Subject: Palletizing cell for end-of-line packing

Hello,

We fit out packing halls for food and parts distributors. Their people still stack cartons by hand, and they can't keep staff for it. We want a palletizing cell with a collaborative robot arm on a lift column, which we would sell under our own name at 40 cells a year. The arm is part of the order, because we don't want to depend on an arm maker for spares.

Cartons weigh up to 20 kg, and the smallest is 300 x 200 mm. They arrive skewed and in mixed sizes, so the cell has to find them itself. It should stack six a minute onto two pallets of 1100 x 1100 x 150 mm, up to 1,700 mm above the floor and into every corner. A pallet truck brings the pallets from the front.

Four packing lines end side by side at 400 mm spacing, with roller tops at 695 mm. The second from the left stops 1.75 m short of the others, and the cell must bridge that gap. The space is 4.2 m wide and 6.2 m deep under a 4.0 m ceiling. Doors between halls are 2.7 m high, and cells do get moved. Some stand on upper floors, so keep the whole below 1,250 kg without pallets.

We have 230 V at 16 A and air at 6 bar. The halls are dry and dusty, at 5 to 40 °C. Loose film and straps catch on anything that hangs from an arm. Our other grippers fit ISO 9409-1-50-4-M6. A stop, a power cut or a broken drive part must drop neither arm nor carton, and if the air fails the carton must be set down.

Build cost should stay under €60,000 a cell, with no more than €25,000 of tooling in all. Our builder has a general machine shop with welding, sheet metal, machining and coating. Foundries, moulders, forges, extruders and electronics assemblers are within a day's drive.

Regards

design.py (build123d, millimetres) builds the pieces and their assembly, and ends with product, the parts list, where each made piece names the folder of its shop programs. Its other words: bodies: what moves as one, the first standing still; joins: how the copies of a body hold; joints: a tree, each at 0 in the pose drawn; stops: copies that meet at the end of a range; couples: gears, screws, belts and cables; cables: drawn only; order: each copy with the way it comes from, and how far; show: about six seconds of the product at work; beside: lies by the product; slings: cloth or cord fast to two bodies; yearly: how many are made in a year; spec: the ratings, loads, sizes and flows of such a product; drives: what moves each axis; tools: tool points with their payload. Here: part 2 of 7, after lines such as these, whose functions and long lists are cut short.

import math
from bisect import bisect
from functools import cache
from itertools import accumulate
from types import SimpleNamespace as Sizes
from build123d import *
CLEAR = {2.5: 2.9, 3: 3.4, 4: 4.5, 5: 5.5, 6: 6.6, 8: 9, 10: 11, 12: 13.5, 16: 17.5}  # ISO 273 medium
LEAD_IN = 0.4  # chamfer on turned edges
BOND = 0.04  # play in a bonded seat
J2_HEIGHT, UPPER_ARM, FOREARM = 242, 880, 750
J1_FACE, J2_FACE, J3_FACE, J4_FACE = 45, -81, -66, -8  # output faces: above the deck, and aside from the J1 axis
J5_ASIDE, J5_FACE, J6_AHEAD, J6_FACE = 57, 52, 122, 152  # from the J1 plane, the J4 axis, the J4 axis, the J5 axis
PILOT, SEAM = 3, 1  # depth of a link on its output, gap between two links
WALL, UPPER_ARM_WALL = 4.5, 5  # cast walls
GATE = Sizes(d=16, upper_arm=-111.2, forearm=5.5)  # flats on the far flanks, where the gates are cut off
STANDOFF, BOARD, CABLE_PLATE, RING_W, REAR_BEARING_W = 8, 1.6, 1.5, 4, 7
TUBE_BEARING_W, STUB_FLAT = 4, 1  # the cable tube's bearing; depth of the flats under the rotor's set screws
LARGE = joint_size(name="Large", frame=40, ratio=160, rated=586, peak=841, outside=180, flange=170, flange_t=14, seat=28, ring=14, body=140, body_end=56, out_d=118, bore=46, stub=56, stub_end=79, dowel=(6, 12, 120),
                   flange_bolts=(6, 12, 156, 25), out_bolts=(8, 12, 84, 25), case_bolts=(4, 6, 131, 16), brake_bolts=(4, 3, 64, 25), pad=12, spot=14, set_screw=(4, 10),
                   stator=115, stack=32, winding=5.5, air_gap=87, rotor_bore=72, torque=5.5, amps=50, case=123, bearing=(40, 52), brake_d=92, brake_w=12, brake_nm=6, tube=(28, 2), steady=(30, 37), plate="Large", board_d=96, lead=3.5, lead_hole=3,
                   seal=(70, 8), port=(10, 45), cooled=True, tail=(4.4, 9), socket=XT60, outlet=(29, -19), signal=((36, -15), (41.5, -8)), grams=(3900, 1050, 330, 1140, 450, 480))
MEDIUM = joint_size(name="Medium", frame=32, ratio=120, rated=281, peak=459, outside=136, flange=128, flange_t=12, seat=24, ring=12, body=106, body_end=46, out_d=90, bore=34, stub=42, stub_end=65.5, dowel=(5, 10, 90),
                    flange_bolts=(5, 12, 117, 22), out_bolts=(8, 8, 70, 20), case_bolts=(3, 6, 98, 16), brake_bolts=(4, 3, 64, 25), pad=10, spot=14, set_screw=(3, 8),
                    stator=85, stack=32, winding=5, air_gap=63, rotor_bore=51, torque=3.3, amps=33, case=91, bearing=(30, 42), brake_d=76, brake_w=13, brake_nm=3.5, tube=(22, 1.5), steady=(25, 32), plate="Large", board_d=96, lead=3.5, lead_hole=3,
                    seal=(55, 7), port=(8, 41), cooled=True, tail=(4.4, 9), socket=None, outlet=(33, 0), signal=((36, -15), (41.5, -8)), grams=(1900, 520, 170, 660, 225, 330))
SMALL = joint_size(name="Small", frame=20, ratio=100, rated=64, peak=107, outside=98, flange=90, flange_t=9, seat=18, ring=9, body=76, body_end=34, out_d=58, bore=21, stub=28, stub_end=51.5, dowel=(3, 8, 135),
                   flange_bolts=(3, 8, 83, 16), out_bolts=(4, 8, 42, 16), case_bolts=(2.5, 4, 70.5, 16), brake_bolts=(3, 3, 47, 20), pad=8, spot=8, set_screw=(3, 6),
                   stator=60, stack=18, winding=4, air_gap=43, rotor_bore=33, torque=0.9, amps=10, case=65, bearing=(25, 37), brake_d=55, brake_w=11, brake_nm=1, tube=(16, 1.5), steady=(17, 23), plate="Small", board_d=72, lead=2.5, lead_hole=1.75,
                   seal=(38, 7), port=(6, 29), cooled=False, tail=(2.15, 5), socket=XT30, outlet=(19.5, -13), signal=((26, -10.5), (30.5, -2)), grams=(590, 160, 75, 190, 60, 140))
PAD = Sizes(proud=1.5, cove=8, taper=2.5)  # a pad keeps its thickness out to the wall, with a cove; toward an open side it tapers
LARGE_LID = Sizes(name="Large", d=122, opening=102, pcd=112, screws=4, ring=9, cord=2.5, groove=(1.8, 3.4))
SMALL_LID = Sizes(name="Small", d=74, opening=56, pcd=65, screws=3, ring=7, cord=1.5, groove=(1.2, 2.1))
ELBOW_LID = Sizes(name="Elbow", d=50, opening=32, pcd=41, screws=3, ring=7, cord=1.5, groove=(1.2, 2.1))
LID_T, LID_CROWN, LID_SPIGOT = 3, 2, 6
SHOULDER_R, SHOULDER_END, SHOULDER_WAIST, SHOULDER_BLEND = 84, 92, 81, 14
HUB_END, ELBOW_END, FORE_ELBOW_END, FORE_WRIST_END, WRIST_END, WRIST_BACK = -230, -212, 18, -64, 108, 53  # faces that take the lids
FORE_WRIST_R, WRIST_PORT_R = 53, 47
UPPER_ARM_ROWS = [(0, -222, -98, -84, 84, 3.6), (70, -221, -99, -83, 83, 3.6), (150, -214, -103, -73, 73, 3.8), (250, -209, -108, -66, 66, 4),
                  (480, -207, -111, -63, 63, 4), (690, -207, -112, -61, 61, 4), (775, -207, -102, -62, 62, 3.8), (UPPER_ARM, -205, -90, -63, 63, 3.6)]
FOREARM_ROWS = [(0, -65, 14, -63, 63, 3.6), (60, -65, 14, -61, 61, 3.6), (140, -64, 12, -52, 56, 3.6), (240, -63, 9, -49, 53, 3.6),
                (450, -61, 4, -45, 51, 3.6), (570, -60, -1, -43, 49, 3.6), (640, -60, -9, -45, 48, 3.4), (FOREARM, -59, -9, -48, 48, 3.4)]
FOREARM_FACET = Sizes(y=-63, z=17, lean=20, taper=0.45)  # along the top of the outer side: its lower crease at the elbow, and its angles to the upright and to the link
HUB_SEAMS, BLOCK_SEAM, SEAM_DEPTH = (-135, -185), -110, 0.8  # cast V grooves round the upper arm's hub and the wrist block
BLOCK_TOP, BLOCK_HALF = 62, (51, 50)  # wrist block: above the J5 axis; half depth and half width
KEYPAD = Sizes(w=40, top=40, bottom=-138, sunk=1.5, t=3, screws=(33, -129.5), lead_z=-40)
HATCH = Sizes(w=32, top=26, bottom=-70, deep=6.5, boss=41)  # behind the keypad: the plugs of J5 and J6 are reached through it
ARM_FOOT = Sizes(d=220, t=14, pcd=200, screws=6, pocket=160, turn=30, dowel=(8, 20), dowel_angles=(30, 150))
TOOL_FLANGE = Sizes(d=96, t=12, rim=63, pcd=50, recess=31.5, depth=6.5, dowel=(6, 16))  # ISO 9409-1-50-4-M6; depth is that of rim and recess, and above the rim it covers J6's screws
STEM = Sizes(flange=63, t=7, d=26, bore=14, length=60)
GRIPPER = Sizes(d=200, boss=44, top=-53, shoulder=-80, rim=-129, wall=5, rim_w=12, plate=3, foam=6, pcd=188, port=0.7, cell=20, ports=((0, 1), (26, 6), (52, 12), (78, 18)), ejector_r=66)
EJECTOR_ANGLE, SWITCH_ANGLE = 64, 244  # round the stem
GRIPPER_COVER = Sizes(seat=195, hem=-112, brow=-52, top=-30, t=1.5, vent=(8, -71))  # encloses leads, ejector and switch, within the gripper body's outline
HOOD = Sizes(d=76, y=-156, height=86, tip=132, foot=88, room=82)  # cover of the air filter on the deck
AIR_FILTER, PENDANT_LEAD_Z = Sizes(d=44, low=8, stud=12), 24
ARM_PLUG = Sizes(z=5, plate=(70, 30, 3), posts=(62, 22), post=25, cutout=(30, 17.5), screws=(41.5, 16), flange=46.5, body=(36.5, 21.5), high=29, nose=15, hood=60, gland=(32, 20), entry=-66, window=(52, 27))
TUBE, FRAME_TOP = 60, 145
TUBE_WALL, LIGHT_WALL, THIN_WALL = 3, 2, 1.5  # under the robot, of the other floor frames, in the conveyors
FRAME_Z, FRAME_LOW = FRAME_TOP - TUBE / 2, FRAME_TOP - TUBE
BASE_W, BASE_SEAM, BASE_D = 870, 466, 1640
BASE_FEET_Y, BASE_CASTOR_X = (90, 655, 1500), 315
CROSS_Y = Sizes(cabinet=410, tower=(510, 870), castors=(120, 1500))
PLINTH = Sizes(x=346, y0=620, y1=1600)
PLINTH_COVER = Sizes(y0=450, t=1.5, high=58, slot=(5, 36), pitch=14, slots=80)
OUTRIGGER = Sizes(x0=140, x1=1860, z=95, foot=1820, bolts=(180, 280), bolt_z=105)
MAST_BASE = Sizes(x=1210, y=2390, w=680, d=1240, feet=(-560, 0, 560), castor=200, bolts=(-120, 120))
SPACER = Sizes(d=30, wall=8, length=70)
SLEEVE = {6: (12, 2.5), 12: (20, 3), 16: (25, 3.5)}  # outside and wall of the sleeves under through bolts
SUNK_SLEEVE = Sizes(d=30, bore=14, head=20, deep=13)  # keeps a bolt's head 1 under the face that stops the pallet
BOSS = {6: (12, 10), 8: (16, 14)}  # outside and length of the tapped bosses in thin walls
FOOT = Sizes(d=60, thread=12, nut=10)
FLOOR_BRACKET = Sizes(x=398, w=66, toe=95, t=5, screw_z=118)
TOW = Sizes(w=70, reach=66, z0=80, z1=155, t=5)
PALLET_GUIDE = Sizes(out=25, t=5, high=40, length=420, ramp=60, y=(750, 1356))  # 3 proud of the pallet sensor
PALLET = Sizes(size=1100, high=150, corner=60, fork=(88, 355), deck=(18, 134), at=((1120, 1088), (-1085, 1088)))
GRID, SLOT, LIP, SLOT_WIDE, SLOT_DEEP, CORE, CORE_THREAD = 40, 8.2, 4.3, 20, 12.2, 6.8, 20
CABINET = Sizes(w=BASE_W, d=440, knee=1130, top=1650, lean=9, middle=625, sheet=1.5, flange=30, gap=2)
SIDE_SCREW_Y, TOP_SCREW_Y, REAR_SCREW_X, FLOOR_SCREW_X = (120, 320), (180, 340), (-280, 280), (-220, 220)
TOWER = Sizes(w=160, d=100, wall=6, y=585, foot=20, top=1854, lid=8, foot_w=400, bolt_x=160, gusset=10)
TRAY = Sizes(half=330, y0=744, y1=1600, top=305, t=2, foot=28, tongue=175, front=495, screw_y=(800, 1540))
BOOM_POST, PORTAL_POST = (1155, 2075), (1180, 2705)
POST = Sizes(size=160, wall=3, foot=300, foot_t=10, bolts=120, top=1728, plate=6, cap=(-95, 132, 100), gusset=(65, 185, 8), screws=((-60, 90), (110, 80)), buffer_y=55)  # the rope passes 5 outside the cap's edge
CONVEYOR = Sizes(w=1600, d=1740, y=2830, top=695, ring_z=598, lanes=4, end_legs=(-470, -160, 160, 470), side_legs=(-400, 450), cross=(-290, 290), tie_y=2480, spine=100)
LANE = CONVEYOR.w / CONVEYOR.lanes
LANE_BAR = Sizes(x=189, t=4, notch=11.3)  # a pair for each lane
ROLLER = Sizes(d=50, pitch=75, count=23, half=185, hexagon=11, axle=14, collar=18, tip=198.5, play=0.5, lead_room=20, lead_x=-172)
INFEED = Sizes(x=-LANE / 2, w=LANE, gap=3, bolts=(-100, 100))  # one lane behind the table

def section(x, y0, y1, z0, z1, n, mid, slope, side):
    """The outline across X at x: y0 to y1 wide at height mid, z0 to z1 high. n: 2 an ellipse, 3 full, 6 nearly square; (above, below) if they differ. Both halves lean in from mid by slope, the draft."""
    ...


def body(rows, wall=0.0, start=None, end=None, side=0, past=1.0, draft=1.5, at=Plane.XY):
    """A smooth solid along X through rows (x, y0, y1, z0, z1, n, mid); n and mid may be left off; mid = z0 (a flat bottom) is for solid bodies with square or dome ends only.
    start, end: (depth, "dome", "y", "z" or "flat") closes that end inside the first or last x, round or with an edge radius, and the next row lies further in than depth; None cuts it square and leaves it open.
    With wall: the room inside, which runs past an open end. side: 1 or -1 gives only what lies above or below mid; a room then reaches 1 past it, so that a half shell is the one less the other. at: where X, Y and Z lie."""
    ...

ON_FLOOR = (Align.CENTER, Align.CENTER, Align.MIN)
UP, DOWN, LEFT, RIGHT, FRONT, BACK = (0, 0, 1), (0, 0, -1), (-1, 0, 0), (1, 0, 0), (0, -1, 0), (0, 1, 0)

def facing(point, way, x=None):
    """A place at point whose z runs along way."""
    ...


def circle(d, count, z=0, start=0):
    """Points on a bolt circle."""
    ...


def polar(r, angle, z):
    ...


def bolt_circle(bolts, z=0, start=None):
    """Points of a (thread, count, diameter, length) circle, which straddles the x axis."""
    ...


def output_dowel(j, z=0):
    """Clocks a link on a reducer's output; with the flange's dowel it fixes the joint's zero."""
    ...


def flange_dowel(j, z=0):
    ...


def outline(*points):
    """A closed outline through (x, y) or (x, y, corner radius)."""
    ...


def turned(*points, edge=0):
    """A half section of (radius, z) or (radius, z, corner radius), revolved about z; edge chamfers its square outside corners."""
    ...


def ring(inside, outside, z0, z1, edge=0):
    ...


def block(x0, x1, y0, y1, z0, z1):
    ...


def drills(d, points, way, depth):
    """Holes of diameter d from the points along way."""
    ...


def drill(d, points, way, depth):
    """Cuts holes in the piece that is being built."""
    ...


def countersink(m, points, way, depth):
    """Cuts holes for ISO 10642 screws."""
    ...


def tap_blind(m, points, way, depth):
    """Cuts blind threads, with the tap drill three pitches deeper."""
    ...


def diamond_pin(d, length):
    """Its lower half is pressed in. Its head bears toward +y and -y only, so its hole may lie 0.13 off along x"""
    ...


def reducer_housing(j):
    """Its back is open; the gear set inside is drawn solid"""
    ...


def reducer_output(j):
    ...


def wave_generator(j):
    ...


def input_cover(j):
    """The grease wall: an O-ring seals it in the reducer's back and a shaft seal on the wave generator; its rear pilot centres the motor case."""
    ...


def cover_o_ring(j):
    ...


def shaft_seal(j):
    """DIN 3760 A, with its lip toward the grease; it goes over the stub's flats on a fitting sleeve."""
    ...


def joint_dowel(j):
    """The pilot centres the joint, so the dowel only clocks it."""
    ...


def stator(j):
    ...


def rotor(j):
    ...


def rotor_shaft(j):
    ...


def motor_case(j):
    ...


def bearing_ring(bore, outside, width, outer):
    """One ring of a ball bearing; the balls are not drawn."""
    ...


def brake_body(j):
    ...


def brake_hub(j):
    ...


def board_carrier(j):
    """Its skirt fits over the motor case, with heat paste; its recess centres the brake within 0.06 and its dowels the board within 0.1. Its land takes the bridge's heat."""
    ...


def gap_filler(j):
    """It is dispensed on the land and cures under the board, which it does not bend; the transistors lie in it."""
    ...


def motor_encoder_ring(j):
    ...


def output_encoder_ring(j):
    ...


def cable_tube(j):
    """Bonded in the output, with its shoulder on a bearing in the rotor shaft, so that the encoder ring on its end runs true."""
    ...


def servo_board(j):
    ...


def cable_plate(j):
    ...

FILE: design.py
def lid(size):
    spigot, groove, top = size.opening / 2 - 0.05, size.opening / 2 - size.groove[0], size.opening / 2 - 3
    low, high = (-(LID_SPIGOT + s * size.groove[1]) / 2 for s in (1, -1))
    with BuildPart() as part:
        add(turned((0, 2), (top - 1, 2), (top - 1, -LID_SPIGOT), (spigot, -LID_SPIGOT), (spigot, low), (groove, low), (groove, high), (spigot, high), (spigot, 0), (size.d / 2, 0),
                   (size.d / 2, LID_T, 1), (top + 3, LID_T), (top - 4, LID_T + LID_CROWN, 12), (0, LID_T + LID_CROWN), edge=LEAD_IN))
        countersink(3, lid_screws(size, LID_T), DOWN, LID_T)
    return part.part


def lid_screws(size, z=0):
    return circle(size.pcd, size.screws, z, 45 if size.screws == 4 else 0)


def o_ring(size):
    """Drawn as sold; the lid's groove squeezes it by 20 to 28%."""
    with BuildPart() as seal:
        Torus((size.opening - size.cord) / 2, size.cord / 2)
    return seal.part


# ---------------------------------------------------------------- cast links
# A link is a skin, the room inside it, and its ports: seats that take a cartridge, pads that bolt to an output, and lid openings.
def port_metal(kind, size):
    """The thick ring that a port keeps clear of the room."""
    if kind == "seat":
        return ring(0, size.outside - 2, -5, size.seat + size.ring)
    if kind == "pad":
        r, deep, past = size.outside / 2 + 3, -size.pad - PAD.proud, PILOT + 5
        return turned((0, deep), (r, deep, PAD.cove), (r + PAD.taper * (past - deep), past), (0, past))
    return ring(0, size.d - 2, -size.ring, 5)


def mouthed(d, z, deep):
    """A bore from z inward, with a lead-in."""
    way = math.copysign(1, deep)
    return turned((0, z - way), (d / 2 + LEAD_IN, z - way), (d / 2 + LEAD_IN, z), (d / 2, z + way * LEAD_IN), (d / 2, z + deep), (0, z + deep))


def port_cuts(kind, size):
    """What is machined at a port."""
    if kind == "seat":
        return [ring(0, size.flange + 1, 0, size.seat), mouthed(size.body + 0.04, size.seat, size.ring + 1), *drills(size.flange_bolts[0], bolt_circle(size.flange_bolts, size.seat - 1), UP, size.ring + 1.5),
                *drills(size.dowel[0], flange_dowel(size, size.seat - 1), UP, size.ring + 1.5)]
    if kind == "pad":
        return [mouthed(size.out_d + 0.04, PILOT, -PILOT), ring(0, size.tube[0] + 4, -size.pad - 3, 1), *drills(CLEAR[size.out_bolts[0]], bolt_circle(size.out_bolts, 1), DOWN, size.pad + 2),
                *drills(size.spot, bolt_circle(size.out_bolts, -size.pad), DOWN, 3), *drills(size.dowel[0], output_dowel(size, 1), DOWN, size.pad + 3)]
    return [mouthed(size.opening, 0, -size.ring - 1), *drills(3, lid_screws(size, 1), DOWN, size.ring + 1.5)]


def casting(skins, rooms, ports, gate=None, shift=Location()):
    ports = [(kind, size, shift * at) for kind, size, at in ports]
    with BuildPart() as skin:
        for solid in skins:
            add(shift * solid)
    with BuildPart() as room:
        for solid in rooms:
            add(shift * solid)
        for kind, size, at in ports:
            add(at * port_metal(kind, size), mode=Mode.SUBTRACT)
    return Sizes(skin=skin.part, room=room.part, ports=ports, gate=gate and tuple((shift * Pos(gate)).position))


def machined(link):
    with BuildPart() as part:
        add(link.skin)
        add(link.room, mode=Mode.SUBTRACT)
        for kind, size, at in link.ports:
            add([at * cut for cut in port_cuts(kind, size)], mode=Mode.SUBTRACT)
        if link.gate:
            drill(GATE.d, [link.gate], BACK, 5)
    return part.part


def barrel(at, r, start, end, rim, wall=0, pad=None):
    """A joint's barrel from start to end along z, with a rounded rim at its end; with wall, the room in it, which begins with a cove behind the pad of that joint size."""
    way = math.copysign(1, end - start)
    floor, *cove = (start + way * (PILOT + pad.pad + PAD.proud), PAD.cove) if wall and pad else (start + way * wall,)
    return at * turned((0, floor), (r - wall, floor, *cove), (r - wall, end - way * wall, rim - wall), (0, end - way * wall))


def along_y(x=0, z=0):
    return facing((x, 0, z), BACK)


MOUTH = PILOT + SEAM
UPPER_ARM_MIDDLE = Pos(UPPER_ARM / 2, (HUB_END + J3_FACE - MOUTH) / 2, 0)  # origin of that piece
J1_PORT = Pos(0, 0, J1_FACE)
SHOULDER_PORTS = [("seat", LARGE, J1_PORT), ("pad", LARGE, facing((0, J2_FACE, J2_HEIGHT), FRONT)), ("lid", LARGE_LID, facing((0, SHOULDER_END, J2_HEIGHT), BACK))]
UPPER_ARM_PORTS = [("seat", LARGE, facing((0, J2_FACE, 0), FRONT)), ("seat", MEDIUM, facing((UPPER_ARM, J3_FACE, 0), FRONT)),
                   ("lid", LARGE_LID, facing((0, HUB_END, 0), FRONT)), ("lid", ELBOW_LID, facing((UPPER_ARM, ELBOW_END, 0), FRONT))]
FOREARM_PORTS = [("pad", MEDIUM, facing((0, J3_FACE, 0), FRONT)), ("pad", SMALL, facing((FOREARM, J4_FACE, 0), BACK)),
                 ("lid", LARGE_LID, facing((0, FORE_ELBOW_END, 0), BACK)), ("lid", SMALL_LID, facing((FOREARM, FORE_WRIST_END, 0), FRONT))]
WRIST_PORTS = [("seat", SMALL, facing((0, J4_FACE, 0), BACK)), ("pad", SMALL, facing((J5_FACE, J5_ASIDE, 0), RIGHT)),
               ("lid", SMALL_LID, facing((0, WRIST_END, 0), BACK)), ("lid", SMALL_LID, facing((-WRIST_BACK, J5_ASIDE, 0), LEFT))]
BLOCK_PORTS = [("seat", SMALL, facing((J5_FACE - J6_AHEAD, 0, 0), RIGHT, DOWN)), ("seat", SMALL, Pos(0, 0, -J6_FACE))]


@cache
def shoulder_casting():
    foot, face, r = J1_FACE + MOUTH, J2_FACE - PILOT, LARGE.outside / 2

    def leg(w):
        return turned((0, foot + w), (r - w, foot + w), (r - w, foot + 52, 60), (SHOULDER_WAIST - w, foot + 100, 60), (SHOULDER_WAIST - w, J2_HEIGHT - w), (0, J2_HEIGHT - w))

    def head(w):
        return along_y(0, J2_HEIGHT) * turned((0, face + w), (r - 2 - w, face + w), (SHOULDER_R - w, face + 34, 40), (SHOULDER_R - w, SHOULDER_END - w, 21 - w), (0, SHOULDER_END - w))

    def blended(w):
        with BuildPart() as both:
            add([leg(w), head(w)])
            fillet(both.edges().filter_by(GeomType.BSPLINE), SHOULDER_BLEND + w)
        return both.part

    link, deep, inside = casting([blended(0)], [blended(WALL)], SHOULDER_PORTS), -LARGE.pad - PAD.proud, SHOULDER_R - WALL
    toe = deep - PAD.cove - 1
    cove = turned((inside - 20, 0), (inside - 20, deep), (inside - 2, deep, PAD.cove), (inside + 1, toe), (inside + PAD.cove, toe), (inside + PAD.cove, 0))
    link.room -= SHOULDER_PORTS[1][2] * cove - ring(0, LARGE.body, 0, J2_HEIGHT)  # it stops short of J1's cartridge
    return link


@cache
def upper_arm_casting():
    def bodies(w):
        return [body(UPPER_ARM_ROWS, w, past=0), barrel(along_y(), LARGE.outside / 2, J2_FACE - MOUTH, HUB_END, 29, w), barrel(along_y(UPPER_ARM), MEDIUM.outside / 2, J3_FACE - MOUTH, ELBOW_END, 24, w)]

    link, hub, elbow = bodies(0)
    r, half = LARGE.outside / 2, 1.5 * SEAM_DEPTH
    seams = [along_y() * turned((r - SEAM_DEPTH, y), (r + SEAM_DEPTH, y - 2 * half), (r + SEAM_DEPTH, y + 2 * half)) for y in HUB_SEAMS]
    return casting([link, hub - seams, elbow], bodies(UPPER_ARM_WALL), UPPER_ARM_PORTS, (UPPER_ARM / 2, GATE.upper_arm, 0), UPPER_ARM_MIDDLE.inverse())


@cache
def forearm_casting():
    f = FOREARM_FACET
    facet = Plane(Pos(0, f.y, f.z) * Rot(0, 0, f.taper) * Rot(90 - f.lean, 0, 0))

    def bodies(w):
        return [body(FOREARM_ROWS, w, past=0).split(facet.offset(-w), Keep.BOTTOM), barrel(along_y(), MEDIUM.outside / 2, J3_FACE - PILOT, FORE_ELBOW_END, 7, w, MEDIUM), barrel(along_y(FOREARM), FORE_WRIST_R, J4_FACE + PILOT, FORE_WRIST_END, 16, w, SMALL)]

    return casting(bodies(0), bodies(WALL - 0.5), FOREARM_PORTS, (FOREARM / 2, GATE.forearm, 0))


@cache
def wrist_casting():
    across = facing((0, J5_ASIDE, 0), RIGHT)

    def bodies(w):
        return [barrel(along_y(), SMALL.outside / 2, J4_FACE + MOUTH, WRIST_END, 12, w), across * ring(0, 2 * (WRIST_PORT_R - w), 0, J5_FACE + PILOT - w), across * ring(0, SMALL_LID.d + 1 - 2 * w, w - WRIST_BACK, 0)]

    return casting(bodies(0), bodies(WALL - 0.5), WRIST_PORTS)


@cache
def block_casting():
    deep, wide = BLOCK_HALF
    rows = [(x, -deep, deep, -wide - swell, wide + swell, 3) for x, swell in ((MOUTH - J6_FACE, 0), (-100, 0), (-40, 1), (10, 1), (BLOCK_TOP, 0))]
    upright = Plane(origin=(0, 0, 0), x_dir=UP, z_dir=BACK)
    neck = facing((J5_FACE - J6_AHEAD, 0, 0), RIGHT)

    def bodies(w):
        crown = turned((0, -200), (70, -200), (70, BLOCK_TOP - w - 5), (0, BLOCK_TOP - w - 0.5))
        return [body(rows, w, end=(20, "flat"), past=-w, at=upright) & crown, neck * ring(0, SMALL.outside - 2 * w, MOUTH + w, 60)]

    link = casting(bodies(0), bodies(WALL - 0.5), BLOCK_PORTS)
    steps = [(BLOCK_SEAM + 3 * k * SEAM_DEPTH, SEAM_DEPTH * (2 * abs(k) - 1)) for k in (-1, 0, 1)]
    waist = Solid.make_loft([upright * section(z, -deep - out, deep + out, -wide - out, wide + out, 3, 0, math.tan(math.radians(1.5)), 0) for z, out in steps], ruled=True)
    link.skin -= ring(0, 4 * deep, steps[0][0], steps[-1][0]) - waist
    link.room -= drills(10, [(HATCH.boss, 0, KEYPAD.screws[0])], RIGHT, 10)  # boss for the keypad's upper screw
    return link


def make_shoulder():
    return machined(shoulder_casting())


def make_upper_arm():
    return machined(upper_arm_casting())


def make_forearm():
    return machined(forearm_casting())


def make_wrist_housing():
    return machined(wrist_casting())


def keypad_outline(play=0):
    with BuildSketch() as sketch:
        with Locations((0, (KEYPAD.top + KEYPAD.bottom) / 2)):
            RectangleRounded(KEYPAD.w + 2 * play, KEYPAD.top - KEYPAD.bottom + 2 * play, 7 + play)
    return sketch.sketch


def keypad_screws(x):
    return [(x, 0, z) for z in KEYPAD.screws]


def make_wrist_block():
    with BuildPart() as part:
        add(machined(block_casting()))
        with BuildSketch(Plane.YZ.offset(BLOCK_HALF[0] - KEYPAD.sunk)):
            add(keypad_outline(0.2))
        extrude(amount=KEYPAD.t, mode=Mode.SUBTRACT)
        with BuildSketch(Plane.YZ.offset(BLOCK_HALF[0])):
            with Locations((0, (HATCH.top + HATCH.bottom) / 2)):
                RectangleRounded(HATCH.w, HATCH.top - HATCH.bottom, 7.2)
        extrude(amount=-HATCH.deep, mode=Mode.SUBTRACT)
        drill(3, keypad_screws(BLOCK_HALF[0]), LEFT, BLOCK_HALF[0] - SMALL.body / 2)
    return part.part


def make_keypad():
    with BuildPart() as keypad:
        extrude(keypad_outline(), KEYPAD.t)
        with Locations((0, KEYPAD.top - 62, KEYPAD.t)):
            Box(KEYPAD.w - 10, 96, 1, mode=Mode.SUBTRACT)  # display
        with Locations((0, KEYPAD.bottom + 24, KEYPAD.t)):
            Cylinder(6, 2, align=ON_FLOOR)  # hand-guiding button
        with Locations((0, KEYPAD.bottom + 52, KEYPAD.t)):
            Box(KEYPAD.w - 10, 16, 1, align=ON_FLOOR)  # status lamp
        countersink(3, [(0, z, KEYPAD.t) for z in KEYPAD.screws], DOWN, KEYPAD.t)
    return keypad.part


# ---------------------------------------------------------------- arm base and gripper
def foot_screws(z=0):
    return circle(ARM_FOOT.pcd, ARM_FOOT.screws, z)


def foot_dowels(z=0):
    return [circle(ARM_FOOT.pcd, 1, z, angle)[0] for angle in ARM_FOOT.dowel_angles]


def make_foot_dowel():
    return ring(0, ARM_FOOT.dowel[0], 0, ARM_FOOT.dowel[1], LEAD_IN)


def make_foot_diamond_pin():
    return diamond_pin(*ARM_FOOT.dowel)


def make_arm_base():
    j, top = LARGE, J1_FACE + PILOT
    with BuildPart() as base:
        add(turned((ARM_FOOT.pocket / 2, 0), (ARM_FOOT.d / 2, 0), (ARM_FOOT.d / 2, ARM_FOOT.t), (j.outside / 2, ARM_FOOT.t), (j.outside / 2, top), (j.out_d / 2 + 0.02, top), (j.out_d / 2 + 0.02, J1_FACE),
                   (j.tube[0] / 2 + 2, J1_FACE), (j.tube[0] / 2 + 2, J1_FACE - j.pad), (ARM_FOOT.pocket / 2, J1_FACE - j.pad), edge=LEAD_IN))
        drill(CLEAR[10], foot_screws(), UP, ARM_FOOT.t)
        drill(CLEAR[j.out_bolts[0]], bolt_circle(j.out_bolts, J1_FACE), DOWN, j.pad)
        drill(j.dowel[0], output_dowel(j, J1_FACE), DOWN, j.pad)
        drill(ARM_FOOT.dowel[0], foot_dowels(), UP, ARM_FOOT.t)
        drill(4, socket_screws(ARM_FOOT.t), DOWN, ARM_FOOT.t)
        drill(9, [(0, -ARM_FOOT.pocket / 2 + 5, PENDANT_LEAD_Z)], FRONT, 20)  # lead of the pendant socket
        tap_blind(4, [(Rot(0, 0, -ARM_FOOT.turn) * Pos(p)).position for p in corners(*ARM_PLUG.posts, J1_FACE - j.pad)], UP, 8)
    return base.part


def make_connector_post():
    with BuildPart() as post:
        with BuildSketch():
            RegularPolygon(3.5, 6, major_radius=False)
        extrude(amount=ARM_PLUG.post)
        add(drills(4, [(0, 0, 0)], DOWN, 7))
        drill(4, [(0, 0, ARM_PLUG.post)], DOWN, 8)
    return post.part


def centred(x, y, r=0):
    return rectangle(-x, x, -y, y, r)


def make_connector_plate():
    p = ARM_PLUG
    return plate(centred(*p.plate[:2], 6), p.plate[2], [(CLEAR[4], corners(*p.posts)), (4, corners(*p.screws))], [centred(*p.cutout, 1)])


def connector_insert(z0, z1):
    x, y = ARM_PLUG.cutout
    return block(1 - x, x - 1, 1 - y, y - 1, z0, z1)


def make_arm_connector():
    """Its locking levers are not drawn"""
    p = ARM_PLUG
    with BuildPart() as housing:
        extrude(centred(p.flange, p.body[1], 4), -4)
        extrude(centred(*p.body, 4), -p.high)
        add(connector_insert(0, p.plate[2]))
        add(connector_insert(-p.high, p.nose - p.high), mode=Mode.SUBTRACT)
        drill(CLEAR[4], corners(*p.screws), DOWN, 4)
    return housing.part


def make_arm_plug():
    p = ARM_PLUG
    with BuildPart() as hood:
        add(prism(centred(*p.body, 4), Plane.XY.offset(-p.high), -p.hood))
        add(connector_insert(-p.high, p.nose - p.high))
        add(drills(p.gland[0], [(0, -p.body[1], p.entry - p.z)], FRONT, p.gland[1]))
    return hood.part


def socket_screws(z):
    return [(x, -100, z) for x in (-24, 24)]


def make_pendant_socket():
    with BuildPart() as socket:
        add(block(-34, 34, -112, -92, ARM_FOOT.t, 62))
        fillet(socket.edges().filter_by(Axis.Z), 4)
        drill(20, [(0, -112, 39)], BACK, 12)
        drill(CLEAR[4], socket_screws(ARM_FOOT.t), UP, 60)
        drill(8, socket_screws(ARM_FOOT.t + 8), UP, 60)
    return socket.part


def make_bridging_plug():
    """Covers the socket, and closes both channels of the stop circuit while no pendant is plugged in."""
    with BuildPart() as plug:
        add(block(-30, 30, -115, -112, 18, 60))
        with Locations(*[(0, -116, z) for z in (20, 39, 58)]):
            Box(60, 2, 4)  # grip ribs
        add(drills(20, [(0, -112, 39)], BACK, 12))
    return plug.part


def dowel_at(z):
    return circle(TOOL_FLANGE.pcd, 1, z, 45)


def make_dowel_pin():
    return ring(0, TOOL_FLANGE.dowel[0], 0, TOOL_FLANGE.dowel[1], LEAD_IN)


def make_tool_flange():
    j, f = SMALL, TOOL_FLANGE
    with BuildPart() as flange:
        add(turned((j.out_d / 2 + 0.02, PILOT), (f.d / 2, PILOT), (f.d / 2, f.depth - f.t, 3), (f.rim / 2, f.depth - f.t), (f.rim / 2, -f.t), (f.recess / 2 + 0.01, -f.t), (f.recess / 2 + 0.01, f.depth - f.t), (STEM.bore / 2, f.depth - f.t), (STEM.bore / 2, 0), (j.out_d / 2 + 0.02, 0), edge=LEAD_IN))
        drill(CLEAR[4], bolt_circle(j.out_bolts), DOWN, f.t)
        drill(j.spot, bolt_circle(j.out_bolts, 4.5 - f.t), DOWN, f.t)
        drill(6, circle(f.pcd, 4), DOWN, f.t)
        drill(f.dowel[0], dowel_at(0), DOWN, f.t)
        drill(j.dowel[0], output_dowel(j), DOWN, f.t)
    return flange.part


def stem_pins(r):
    return [(x, 0, GRIPPER.top - 9) for x in (-r, r)]


def make_gripper_stem():
    top, f = -TOOL_FLANGE.t, TOOL_FLANGE
    with BuildPart() as stem:
        add(turned((STEM.bore / 2, top + 4), (f.recess / 2 - 0.01, top + 4), (f.recess / 2 - 0.01, top), (STEM.flange / 2, top), (STEM.flange / 2, top - STEM.t), (STEM.d / 2, top - STEM.t, 2),
                   (STEM.d / 2, top - STEM.length), (STEM.bore / 2, top - STEM.length), edge=LEAD_IN))
        drill(CLEAR[6], circle(f.pcd, 4, top), DOWN, STEM.t)
        drill(f.dowel[0] + 0.1, dowel_at(top), DOWN, STEM.t)
        drill(6, stem_pins(STEM.d / 2)[:1], RIGHT, STEM.d)
        drill(12, [(0, 0, GRIPPER.top + 12)], BACK, STEM.d)  # air tube and lead
    return stem.part


def ejector_place():
    return Rot(0, 0, EJECTOR_ANGLE) * Pos(GRIPPER.ejector_r, 0, GRIPPER.shoulder)


def switch_place():
    return Rot(0, 0, SWITCH_ANGLE) * Pos(52, 0, GRIPPER.shoulder)


EJECTOR_SCREWS = [(0, -26, 0), (0, 26, 0)]


def make_gripper_body():
    g, c, floor = GRIPPER, GRIPPER_COVER, -TOOL_FLANGE.t - STEM.length
    with BuildPart() as part:
        add(turned((0, floor), (STEM.d / 2 + 0.03, floor), (STEM.d / 2 + 0.03, g.top), (g.boss / 2, g.top), (g.boss / 2, g.top - 17), (g.boss - 2, g.shoulder), (c.seat / 2, g.shoulder, 16), (c.seat / 2, c.hem), (g.d / 2, c.hem), (g.d / 2, g.rim),
                   (g.d / 2 - g.rim_w, g.rim), (g.d / 2 - g.rim_w, g.shoulder - g.wall, 10), (0, g.shoulder - g.wall), edge=LEAD_IN))
        drill(CLEAR[6], stem_pins(g.boss / 2)[:1], RIGHT, g.boss)
        tap_blind(4, circle(g.pcd, 6, g.rim), UP, 10)
        drill(4, [(ejector_place() * Pos(p)).position for p in EJECTOR_SCREWS], DOWN, g.wall)
        drill(7, [ejector_place().position], DOWN, g.wall)
        drill(10, [switch_place().position], DOWN, g.wall)
    return part.part


def suction_face(d, port):
    with BuildSketch() as sketch:
        Circle(d / 2)
        for r, count in GRIPPER.ports:
            with Locations(*circle(2 * r, count, 0, 10)):
                Circle(port / 2, mode=Mode.SUBTRACT)
    return sketch.sketch


def make_suction_plate():
    with BuildPart() as plate:
        extrude(suction_face(GRIPPER.d, GRIPPER.port), GRIPPER.plate)  # each port is a restrictor: an uncovered one leaks 3.2 l/min at most
        countersink(4, circle(GRIPPER.pcd, 6), UP, GRIPPER.plate)
    return plate.part


def make_suction_foam():
    """Its 37 cells lift 700 N at 0.6 bar of vacuum; with six of them uncovered the ejector still draws 0.45 bar, for 440 N"""
    with BuildPart() as foam:
        extrude(suction_face(GRIPPER.d - 4, GRIPPER.cell), GRIPPER.foam)
        with BuildSketch():  # the plate's screws stay in reach
            with PolarLocations(GRIPPER.pcd / 2 + 5, 6):
                SlotCenterToCenter(10, 10)
        extrude(amount=GRIPPER.foam, mode=Mode.SUBTRACT)
    return foam.part


def make_ejector():
    with BuildPart() as ejector:
        add(block(-13, 13, -32, 32, 0, 8))
        add(block(-13, 13, -20, 20, 8, 17))  # supply and release valves
        add(drills(10, [(13, 0, 9)], RIGHT, 14))  # silencer
        drill(CLEAR[4], EJECTOR_SCREWS, UP, 8)
        drill(7, [(0, 0, 0)], UP, 6)
    return ejector.part


def make_vacuum_switch():
    return turned((0, -GRIPPER.wall), (5, -GRIPPER.wall), (5, 0), (9, 0), (9, 16), (4, 34), (0, 34))


def make_gripper_cover():
    """It has a zip down one side, which is not drawn; the ejector's air leaves through the holes."""
    c, stem, seat = GRIPPER_COVER, STEM.d / 2 + 0.1, (GRIPPER_COVER.seat + BOND) / 2
    with BuildPart() as cover:
        add(turned((stem, c.top), (stem, c.top - c.t), (seat, c.brow - c.t), (seat, c.hem + 1), (seat + c.t, c.hem + 1), (seat + c.t, c.brow)))
        for k in range(-2, 3):
            drill(c.vent[0], [(0, 0, c.vent[1])], polar(1, EJECTOR_ANGLE + 12 * k, 0), GRIPPER.d)
    return cover.part


def make_filter_hood():
    r = HOOD.d / 2
    with BuildPart() as hood:
        add(turned((r - 10, 0), (HOOD.foot / 2, 0), (HOOD.foot / 2, 12), (r, 12), (r, HOOD.height), (r - 6, HOOD.height), (r - 18, HOOD.tip, 4), (0, HOOD.tip), (0, HOOD.room), (r - 10, HOOD.room), edge=LEAD_IN))
        tap_blind(10, [(0, 0, HOOD.room)], UP, AIR_FILTER.stud + 2)
        tap_blind(4, circle(HOOD.d - 6, 2), UP, 8)
    return hood.part


def make_air_filter():
    f = AIR_FILTER
    return turned((0, f.low), (f.d / 2, f.low, 4), (f.d / 2, HOOD.room, 4), (5, HOOD.room), (5, HOOD.room + f.stud), (0, HOOD.room + f.stud))


# ---------------------------------------------------------------- the joint pieces in their sizes
def make_large_reducer_housing():
    return reducer_housing(LARGE)


def make_large_reducer_output():
    return reducer_output(LARGE)


def make_large_wave_generator():
    return wave_generator(LARGE)


def make_large_stator():
    return stator(LARGE)


def make_large_rotor():
    return rotor(LARGE)


def make_large_rotor_shaft():
    return rotor_shaft(LARGE)


def make_large_motor_case():
    return motor_case(LARGE)


def make_large_input_cover():
    return input_cover(LARGE)


def make_large_cover_o_ring():
    return cover_o_ring(LARGE)


def make_large_shaft_seal():
    return shaft_seal(LARGE)


def make_large_board_carrier():
    return board_carrier(LARGE)


def make_large_gap_filler():
    return gap_filler(LARGE)


def make_large_brake_hub():
    return brake_hub(LARGE)


def make_large_motor_encoder_ring():
    return motor_encoder_ring(LARGE)


def make_large_output_encoder_ring():
    return output_encoder_ring(LARGE)


def make_large_dowel():
    return joint_dowel(LARGE)


def make_large_tube_bearing_inner_ring():
    return bearing_ring(*LARGE.steady, TUBE_BEARING_W, False)


def make_large_tube_bearing_outer_ring():
    return bearing_ring(*LARGE.steady, TUBE_BEARING_W, True)


def make_large_cable_tube():
    return cable_tube(LARGE)


def make_large_brake():
    return brake_body(LARGE)


def make_large_bearing_inner_ring():
    return bearing_ring(*LARGE.bearing, REAR_BEARING_W, False)


def make_large_bearing_outer_ring():
    return bearing_ring(*LARGE.bearing, REAR_BEARING_W, True)


def make_large_servo_board():
    return servo_board(LARGE)


def make_large_cable_plate():
    return cable_plate(LARGE)


def make_medium_reducer_housing():
    return reducer_housing(MEDIUM)


def make_medium_reducer_output():
    return reducer_output(MEDIUM)


def make_medium_wave_generator():
    return wave_generator(MEDIUM)


def make_medium_stator():
    return stator(MEDIUM)


def make_medium_rotor():
    return rotor(MEDIUM)


def make_medium_rotor_shaft():
    return rotor_shaft(MEDIUM)


def make_medium_motor_case():
    return motor_case(MEDIUM)


def make_medium_input_cover():
    return input_cover(MEDIUM)


def make_medium_cover_o_ring():
    return cover_o_ring(MEDIUM)


def make_medium_shaft_seal():
    return shaft_seal(MEDIUM)


def make_medium_board_carrier():
    return board_carrier(MEDIUM)


def make_medium_gap_filler():
    return gap_filler(MEDIUM)


def make_medium_brake_hub():
    return brake_hub(MEDIUM)


def make_medium_motor_encoder_ring():
    return motor_encoder_ring(MEDIUM)


def make_medium_output_encoder_ring():
    return output_encoder_ring(MEDIUM)


def make_medium_dowel():
    return joint_dowel(MEDIUM)

def make_medium_tube_bearing_inner_ring():
    return bearing_ring(*MEDIUM.steady, TUBE_BEARING_W, False)


def make_medium_tube_bearing_outer_ring():
    return bearing_ring(*MEDIUM.steady, TUBE_BEARING_W, True)


def make_medium_cable_tube():
    return cable_tube(MEDIUM)


def make_medium_brake():
    return brake_body(MEDIUM)


def make_medium_bearing_inner_ring():
    return bearing_ring(*MEDIUM.bearing, REAR_BEARING_W, False)


def make_medium_bearing_outer_ring():
    return bearing_ring(*MEDIUM.bearing, REAR_BEARING_W, True)


def make_medium_servo_board():
    return servo_board(MEDIUM)


def make_small_reducer_housing():
    return reducer_housing(SMALL)


def make_small_reducer_output():
    return reducer_output(SMALL)


def make_small_wave_generator():
    return wave_generator(SMALL)


def make_small_stator():
    return stator(SMALL)


def make_small_rotor():
    return rotor(SMALL)


def make_small_rotor_shaft():
    return rotor_shaft(SMALL)


def make_small_motor_case():
    return motor_case(SMALL)


def make_small_input_cover():
    return input_cover(SMALL)


def make_small_cover_o_ring():
    return cover_o_ring(SMALL)


def make_small_shaft_seal():
    return shaft_seal(SMALL)


def make_small_board_carrier():
    return board_carrier(SMALL)


def make_small_brake_hub():
    return brake_hub(SMALL)


def make_small_motor_encoder_ring():
    return motor_encoder_ring(SMALL)


def make_small_output_encoder_ring():
    return output_encoder_ring(SMALL)


def make_small_dowel():
    return joint_dowel(SMALL)


def make_small_tube_bearing_inner_ring():
    return bearing_ring(*SMALL.steady, TUBE_BEARING_W, False)


def make_small_tube_bearing_outer_ring():
    return bearing_ring(*SMALL.steady, TUBE_BEARING_W, True)


def make_small_cable_tube():
    return cable_tube(SMALL)


def make_small_brake():
    return brake_body(SMALL)


def make_small_bearing_inner_ring():
    return bearing_ring(*SMALL.bearing, REAR_BEARING_W, False)


def make_small_bearing_outer_ring():
    return bearing_ring(*SMALL.bearing, REAR_BEARING_W, True)


def make_small_servo_board():
    return servo_board(SMALL)


def make_small_cable_plate():
    return cable_plate(SMALL)


def make_large_lid():
    return lid(LARGE_LID)


def make_large_o_ring():
    return o_ring(LARGE_LID)


def make_small_lid():
    return lid(SMALL_LID)


def make_small_o_ring():
    return o_ring(SMALL_LID)


def make_elbow_lid():
    return lid(ELBOW_LID)


def make_elbow_o_ring():
    return o_ring(ELBOW_LID)


# ---------------------------------------------------------------- stock shapes
def tube(length, w=TUBE, h=TUBE, wall=TUBE_WALL, mitres=()):
    """Box section along x about the origin; a mitred end (-1, 1) has its long side at -y."""
    with BuildPart() as part:
        with BuildSketch(Plane.YZ):
            RectangleRounded(w, h, 2 * wall)
            RectangleRounded(w - 2 * wall, h - 2 * wall, wall, mode=Mode.SUBTRACT)
        extrude(amount=length / 2, both=True)
        for end in mitres:
            split(bisect_by=Plane(origin=(end * (length - w) / 2, 0, 0), z_dir=(end, 1, 0)), keep=Keep.BOTTOM)
    return part.part


def drilled_tube(length, wall=TUBE_WALL, mitres=(), feet=(), sleeves=None, bosses=None):
    """A frame tube: feet (x) in its underside, seats of sleeves (thread, way, points) right through, seats of bosses (thread, way, points) in one wall."""
    with BuildPart() as part:
        add(tube(length, wall=wall, mitres=mitres))
        for x in feet:
            drill(CLEAR[FOOT.thread], [(x, 0, -TUBE / 2)], UP, wall)
        if sleeves:
            m, way, points = sleeves
            drill(SLEEVE[m][0], [Vector(p) - Vector(way) * TUBE / 2 for p in points], way, TUBE)
        if bosses:
            m, way, points = bosses
            drill(BOSS[m][0], points, tuple(-Vector(way)), wall + 1)
    return part.part


def rectangle(x0, x1, y0, y1, r=0):
    return outline(*[(*p, r) if r else p for p in ((x0, y0), (x1, y0), (x1, y1), (x0, y1))])


def plate(shape, t, holes=(), windows=()):
    """A flat piece on z = 0; holes are (d, points)."""
    with BuildPart() as part:
        with BuildSketch():
            add(shape)
            for window in windows:
                add(window, mode=Mode.SUBTRACT)
            for d, points in holes:
                with Locations(*[p[:2] for p in points]):
                    Circle(d / 2, mode=Mode.SUBTRACT)
        extrude(amount=t)
    return part.part


def bent(t, *path, r=None):
    """Section of a bent sheet that lies to the left of the path; r is the inside radius."""
    r = r or t
    points = [Vector(*p) for p in path]
    ways = [(b - a).normalized() for a, b in zip(points, points[1:])]
    lefts = [Vector(-w.Y, w.X) for w in ways]
    near, far = [path[0]], [tuple(points[0] + lefts[0] * t)[:2]]
    for k, p in enumerate(points[1:-1]):
        inward = ways[k].cross(ways[k + 1]).Z > 0
        q = p + (lefts[k] + lefts[k + 1]) * (t / (1 + lefts[k].dot(lefts[k + 1])))
        near.append((p.X, p.Y, r + t * inward))
        far.append((q.X, q.Y, r + t * (not inward)))
    return outline(*near, path[-1], tuple(points[-1] + lefts[-1] * t)[:2], *far[::-1])


def prism(shape, plane, length):
    with BuildPart() as part:
        with BuildSketch(plane):
            add(shape)
        extrude(amount=length)
    return part.part


def corners(x, y, z=0, centre=(0, 0)):
    return [(centre[0] + i * x, centre[1] + k * y, z) for i in (-1, 1) for k in (-1, 1)]


@cache
def profile_section(across, high):
    """Slotted aluminium profile of across x high grid cells."""
    slot = outline((SLOT / 2, 1), (SLOT / 2, -LIP), (SLOT_WIDE / 2, -LIP), (SLOT_WIDE / 2, -6.5), (4.5, -SLOT_DEEP), (-4.5, -SLOT_DEEP), (-SLOT_WIDE / 2, -6.5), (-SLOT_WIDE / 2, -LIP), (-SLOT / 2, -LIP), (-SLOT / 2, 1))
    with BuildSketch() as sketch:
        RectangleRounded(across * GRID, high * GRID, 3)
        for turn, cells, out in ((0, across, high), (90, high, across), (180, across, high), (270, high, across)):
            for k in range(cells):
                add(Rot(0, 0, turn) * Pos((k - (cells - 1) / 2) * GRID, out * GRID / 2) * slot, mode=Mode.SUBTRACT)
        with GridLocations(GRID, GRID, across, high):
            Circle(CORE / 2, mode=Mode.SUBTRACT)
        if across == 2:
            Rectangle(15, high * GRID - 7, mode=Mode.SUBTRACT)
        if high == 2:
            Rectangle(across * GRID - 7, 15, mode=Mode.SUBTRACT)
            Rectangle(27, 27, mode=Mode.SUBTRACT)
    return sketch.sketch


def cores(across, high, z):
    return [((i - (across - 1) / 2) * GRID, (k - (high - 1) / 2) * GRID, z) for i in range(across) for k in range(high)]


def profile(length, across=1, high=1, tapped=()):
    """A length of profile standing on z = 0; tapped ends (0, 1) have M8 in their cores."""
    with BuildPart() as part:
        extrude(profile_section(across, high), length)
        for end in tapped:
            drill(8, cores(across, high, end * length), DOWN if end else UP, CORE_THREAD)
    return part.part


def slot_nut(m):
    with BuildPart() as nut:
        add(prism(outline((-6.75, 0), (-6.75, -4), (-4.35, -6.4), (4.35, -6.4), (6.75, -4), (6.75, 0), (3.9, 0), (3.9, 1.2), (-3.9, 1.2), (-3.9, 0)), Plane.YZ.offset(-11), 22))
        drill(m, [(0, 0, 2)], DOWN, 10)
    return nut.part


def make_slot_nut_m6():
    return slot_nut(6)


def make_slot_nut_m8():
    return slot_nut(8)


# ---------------------------------------------------------------- base frames
BRACKET_SCREW_X = [s * FLOOR_BRACKET.x + d for s in (-1, 1) for d in (-14, 14)]
TOW_BOLT_Z, OUTRIGGER_X = OUTRIGGER.bolt_z - FRAME_Z, (OUTRIGGER.x0 + OUTRIGGER.x1) / 2
# Through bolts bear on sleeves that are welded into the tubes: thread, the side they come from, and their middles in the tube
SLEEVED = {"Front tube": (6, UP, [(x, (GRID - TUBE) / 2, 0) for x in FLOOR_SCREW_X]),
           "Cabinet cross tube": (6, UP, [(x, CABINET.d - GRID / 2 - CROSS_Y.cabinet, 0) for x in FLOOR_SCREW_X]),
           "Tower cross tube": (16, UP, [(s * TOWER.bolt_x, 0, 0) for s in (-1, 1)]),
           "Rear tube": (12, FRONT, [(s * x, 0, TOW_BOLT_Z) for s in (-1, 1) for x in OUTRIGGER.bolts]),
           "Outrigger": (12, FRONT, [(x - OUTRIGGER_X, 0, OUTRIGGER.bolt_z - OUTRIGGER.z) for x in OUTRIGGER.bolts]),
           "Mast side tube": (12, FRONT, [(s * (CONVEYOR.tie_y - MAST_BASE.y), 0, 0) for s in (-1, 1)]),
           "Mast end tube": (12, FRONT, [(x, 0, TOW_BOLT_Z) for x in MAST_BASE.bolts]),
           "Boom post tube": (16, UP, [(BOOM_POST[0] - MAST_BASE.x + s * POST.bolts, 0, 0) for s in (-1, 1)]),
           "Portal post tube": (16, UP, [(PORTAL_POST[0] - MAST_BASE.x + s * POST.bolts, 0, 0) for s in (-1, 1)]),
           "Conveyor foot tube": (12, FRONT, [(s * (CONVEYOR.tie_y - CONVEYOR.y), 0, 0) for s in (-1, 1)]),
           "Conveyor tie tube": (12, FRONT, [(-INFEED.x - x, 0, 0) for x in INFEED.bolts]),
           "Infeed tie tube": (12, FRONT, [(x, 0, 0) for x in INFEED.bolts])}

# Screws hold in tapped bosses that are welded into the walls and dressed flush: thread, the side they come from, and their mouths
BOSSED = {"Front tube": (6, FRONT, [(x, -TUBE / 2, FLOOR_BRACKET.screw_z - FRAME_Z) for x in BRACKET_SCREW_X]),
          **{f"{hand} lift tube": (6, FRONT, [(x, -TUBE / 2, 0) for x in (-20, 20)]) for hand in ("Right", "Left")},
          "Plinth tube": (6, UP, [(y - (PLINTH.y0 + PLINTH.y1) / 2, 0, TUBE / 2) for y in TRAY.screw_y])}


def boss(m):
    return ring(m, BOSS[m][0], -BOSS[m][1], 0)


def make_m6_boss():
    return boss(6)


def make_m8_boss():
    return boss(8)


def sleeve(m):
    outside, wall = SLEEVE[m]
    return ring(outside - 2 * wall, outside, -TUBE / 2, TUBE / 2)


def make_m6_sleeve():
    return sleeve(6)


def make_m12_sleeve():
    return sleeve(12)


def make_m16_sleeve():
    return sleeve(16)


def make_front_tube():
    return drilled_tube(BASE_W, mitres=(-1, 1), sleeves=SLEEVED["Front tube"], bosses=BOSSED["Front tube"])


def make_right_cabinet_tube():
    return drilled_tube(BASE_SEAM, mitres=(-1,), feet=[BASE_FEET_Y[0] - BASE_SEAM / 2])


def make_left_cabinet_tube():
    return drilled_tube(BASE_SEAM, mitres=(1,), feet=[BASE_SEAM / 2 - BASE_FEET_Y[0]])


def lift_side_tube(hand):
    middle = (BASE_SEAM + BASE_D) / 2
    return drilled_tube(BASE_D - BASE_SEAM, mitres=(hand,), feet=[hand * (y - middle) for y in BASE_FEET_Y[1:]], bosses=BOSSED["Right lift tube"])


def make_right_lift_tube():
    return lift_side_tube(1)


def make_left_lift_tube():
    return lift_side_tube(-1)


def make_rear_tube():
    return drilled_tube(BASE_W, mitres=(-1, 1), sleeves=SLEEVED["Rear tube"])


def make_cabinet_cross_tube():
    return drilled_tube(BASE_W - 2 * TUBE, sleeves=SLEEVED["Cabinet cross tube"])


def make_tower_cross_tube():
    return drilled_tube(BASE_W - 2 * TUBE, sleeves=SLEEVED["Tower cross tube"])


def make_castor_tube():
    return drilled_tube(BASE_W - 2 * TUBE, feet=(-BASE_CASTOR_X, BASE_CASTOR_X))


def make_plinth_tube():
    return drilled_tube(PLINTH.y1 - PLINTH.y0, LIGHT_WALL, bosses=BOSSED["Plinth tube"])


def make_plinth_cover():
    c, half = PLINTH_COVER, (PLINTH.y1 - PLINTH_COVER.y0) / 2
    with BuildSketch() as slots:
        with GridLocations(c.pitch, 0, c.slots, 1):
            SlotOverall(c.slot[1], c.slot[0], rotation=90)
    return plate(rectangle(-half, half, -c.high / 2, c.high / 2, 3), c.t, windows=[slots.sketch])


def make_outrigger():
    with BuildPart() as beam:
        add(drilled_tube(OUTRIGGER.x1 - OUTRIGGER.x0, LIGHT_WALL, feet=[OUTRIGGER.foot - OUTRIGGER_X], sleeves=SLEEVED["Outrigger"]))
        drill(SUNK_SLEEVE.d, [(MAST_BASE.x + dx - OUTRIGGER_X, -TUBE / 2, OUTRIGGER.bolt_z - OUTRIGGER.z) for dx in MAST_BASE.bolts], BACK, TUBE)
    return beam.part


def make_sunk_sleeve():
    s = SUNK_SLEEVE
    return turned((s.bore / 2, -TUBE), (s.d / 2, -TUBE), (s.d / 2, 0), (s.head / 2, 0), (s.head / 2, -s.deep), (s.bore / 2, -s.deep), edge=LEAD_IN)


def make_mast_side_tube():
    return drilled_tube(MAST_BASE.d, LIGHT_WALL, mitres=(-1, 1), feet=MAST_BASE.feet, sleeves=SLEEVED["Mast side tube"])


def make_mast_end_tube():
    return drilled_tube(MAST_BASE.w, LIGHT_WALL, mitres=(-1, 1), feet=(-MAST_BASE.castor, MAST_BASE.castor), sleeves=SLEEVED["Mast end tube"])


def make_boom_post_tube():
    return drilled_tube(MAST_BASE.w - 2 * TUBE, LIGHT_WALL, sleeves=SLEEVED["Boom post tube"])


def make_portal_post_tube():
    return drilled_tube(MAST_BASE.w - 2 * TUBE, LIGHT_WALL, sleeves=SLEEVED["Portal post tube"])


def make_frame_spacer():
    return ring(SPACER.d - 2 * SPACER.wall, SPACER.d, 0, SPACER.length)


def make_tube_plug():
    with BuildPart() as plug:
        extrude(rectangle(-TUBE / 2, TUBE / 2, -TUBE / 2, TUBE / 2, 2 * LIGHT_WALL), 4)
        inside = TUBE / 2 - LIGHT_WALL  # its ribs are drawn folded back
        extrude(rectangle(-inside, inside, -inside, inside, LIGHT_WALL), -14)
        extrude(rectangle(2 - inside, inside - 2, 2 - inside, inside - 2, 2), -14, mode=Mode.SUBTRACT)
    return plug.part


def make_weld_nut():
    with BuildPart() as nut:
        with BuildSketch():
            RegularPolygon(9.5, 6, major_radius=False)
            Circle(FOOT.thread / 2, mode=Mode.SUBTRACT)
        extrude(amount=FOOT.nut)
    return nut.part


def make_levelling_foot():
    with BuildPart() as foot:
        add(turned((0, 0), (FOOT.d / 2, 0), (FOOT.d / 2, 9, 3), (12, 22), (7, 22), (7, 25), (FOOT.thread / 2, 25), (FOOT.thread / 2, 105), (0, 105)))
        with BuildSketch(Plane.XY.offset(25)):
            RegularPolygon(9.5, 6, major_radius=False)
        extrude(amount=8)
    return foot.part


def make_castor():
    """Stands 2 off the floor while the feet carry the cell; wheel and swivel are one piece"""
    top, r = FRAME_LOW - FOOT.nut, 29
    with BuildPart() as castor:
        add(facing((0, 20, r + 2), RIGHT) * turned((0, -16), (r, -16, 5), (r, 16, 5), (0, 16)))
        for x in (-20, 16):
            add(prism(outline((-22, top - 10), (22, top - 10), (32, r - 6, 6), (12, r - 8, 6)), Plane.YZ.offset(x), 4))
        add(turned((0, top - 12), (28, top - 12), (28, top - 4), (12, top - 4), (12, top), (FOOT.thread / 2, top), (FOOT.thread / 2, top + 22), (0, top + 22)))
    return castor.part


def make_floor_bracket():
    b = FLOOR_BRACKET
    with BuildPart() as bracket:
        add(prism(bent(b.t, (-b.toe, 0), (0, 0), (0, FRAME_TOP)), Plane.YZ.offset(-b.w / 2), b.w))
        with BuildSketch(Plane.XZ):
            with Locations((-14, b.screw_z - 6), (14, b.screw_z - 6)):
                SlotCenterToCenter(28, CLEAR[6], rotation=90)
        extrude(amount=b.t, mode=Mode.SUBTRACT)
        drill(CLEAR[12], [(0, 22 - b.toe, 0)], UP, b.t)  # floor anchor
    return bracket.part


def make_bracket_rib():
    return plate(outline((8, 0), (48, 0), (48, 6), (6, 76), (0, 76), (0, 8)), FLOOR_BRACKET.t)


def make_tow_bracket():
    with BuildPart() as bracket:
        add(prism(bent(TOW.t, (-TOW.reach, TOW.z0), (0, TOW.z0), (0, TOW.z1), (-TOW.reach, TOW.z1)), Plane.YZ.offset(-TOW.w / 2), TOW.w))
        drill(20, [(0, 24 - TOW.reach, TOW.z0)], UP, TOW.z1 - TOW.z0)
    return bracket.part


def make_pallet_guide():
    """Along x, on a tube's face at y = 0; both ends lead the pallet in."""
    g, half = PALLET_GUIDE, PALLET_GUIDE.length / 2
    return prism(bent(g.t, (-half, 0), (g.ramp - half, g.out - g.t), (half - g.ramp, g.out - g.t), (half, 0), r=10), Plane.XY.offset(-g.high / 2), g.high)


def make_cabinet_floor():
    """Lies on the base's tubes, inside the cabinet's lowest rails"""
    edge = GRID + 7
    return plate(rectangle(edge - CABINET.w / 2, CABINET.w / 2 - edge, edge, CABINET.d - edge, 3), CABINET.sheet)


def make_pallet_sensor():
    with BuildPart() as sensor:
        add(block(-28, 28, -10, 10, 0, 4))
        add(block(-13, 13, -10, 10, 4, 22))
        drill(CLEAR[6], [(-20, 0, 0), (20, 0, 0)], UP, 4)
        drill(12, [(0, 0, 22)], DOWN, 1)  # lens
    return sensor.part


def make_pallet():
    p, half = PALLET, PALLET.size / 2
    with BuildPart() as pallet:
        extrude(rectangle(-half, half, -half, half, p.corner), p.high)
        for plane, step in ((Plane.XZ, 0), (Plane.YZ, 3)):
            for s in (-1, 1):
                add(prism(rectangle(s * p.fork[0], s * p.fork[1], p.deck[0] + step, p.deck[1] - step, 8), plane.offset(-half), p.size), mode=Mode.SUBTRACT)
        with BuildSketch():
            with GridLocations(sum(p.fork), sum(p.fork), 2, 2):
                Rectangle(p.fork[1] - p.fork[0] - 20, p.fork[1] - p.fork[0] - 20)
        extrude(amount=p.deck[0], mode=Mode.SUBTRACT)
        with BuildSketch(Plane.XY.offset(p.high)):  # the ribbed deck
            with GridLocations(86, 57, 12, 18):
                Rectangle(68, 39)
        extrude(amount=-12, mode=Mode.SUBTRACT)
    return pallet.part


# ---------------------------------------------------------------- conveyor
ROLLER_Y = [(k - (ROLLER.count - 1) / 2) * ROLLER.pitch for k in range(ROLLER.count)]
RING_TOP = CONVEYOR.ring_z + TUBE / 2
LANE_X = [(k - (CONVEYOR.lanes - 1) / 2) * LANE for k in range(CONVEYOR.lanes)]
LEG = CONVEYOR.ring_z - TUBE / 2 - FRAME_TOP
CONVEYOR_FEET_Y = (-740, 740)
INFEED_Y = CONVEYOR.y + CONVEYOR.d + INFEED.gap


def make_conveyor_end_tube():
    return drilled_tube(CONVEYOR.w, THIN_WALL, (-1, 1))


def make_conveyor_tie_tube():
    return drilled_tube(CONVEYOR.w, THIN_WALL, (-1, 1), sleeves=SLEEVED["Conveyor tie tube"])


def make_infeed_end_tube():
    return drilled_tube(INFEED.w, THIN_WALL, (-1, 1))


def make_infeed_tie_tube():
    return drilled_tube(INFEED.w, THIN_WALL, (-1, 1), sleeves=SLEEVED["Infeed tie tube"])


def make_conveyor_foot_tube():
    return drilled_tube(CONVEYOR.d, LIGHT_WALL, (-1, 1), feet=CONVEYOR_FEET_Y, sleeves=SLEEVED["Conveyor foot tube"])


def make_conveyor_side_tube():
    return drilled_tube(CONVEYOR.d, THIN_WALL, (-1, 1))


def make_conveyor_leg():
    return tube(LEG, wall=THIN_WALL)


def make_conveyor_cross_tube():
    return tube(CONVEYOR.w - 2 * TUBE, wall=THIN_WALL)


def make_conveyor_spine():
    with BuildPart() as spine:
        add(tube(CONVEYOR.d - 20, TUBE, CONVEYOR.spine, THIN_WALL))
        drill(25, [(x, -TUBE / 2, 0) for x in range(-750, 751, 300)], BACK, TUBE)
    return spine.part


def axle_notch(top):
    """Takes the hexagon on a corner, with its middle at the origin; it widens toward top."""
    half, slope = LANE_BAR.notch / 2, math.tan(math.radians(30))
    low = -ROLLER.hexagon * slope
    return outline((0, low), (half, low + half * slope), (half, top - 2), (half + 3, top + 1), (-half - 3, top + 1), (-half, top - 2), (-half, low + half * slope))
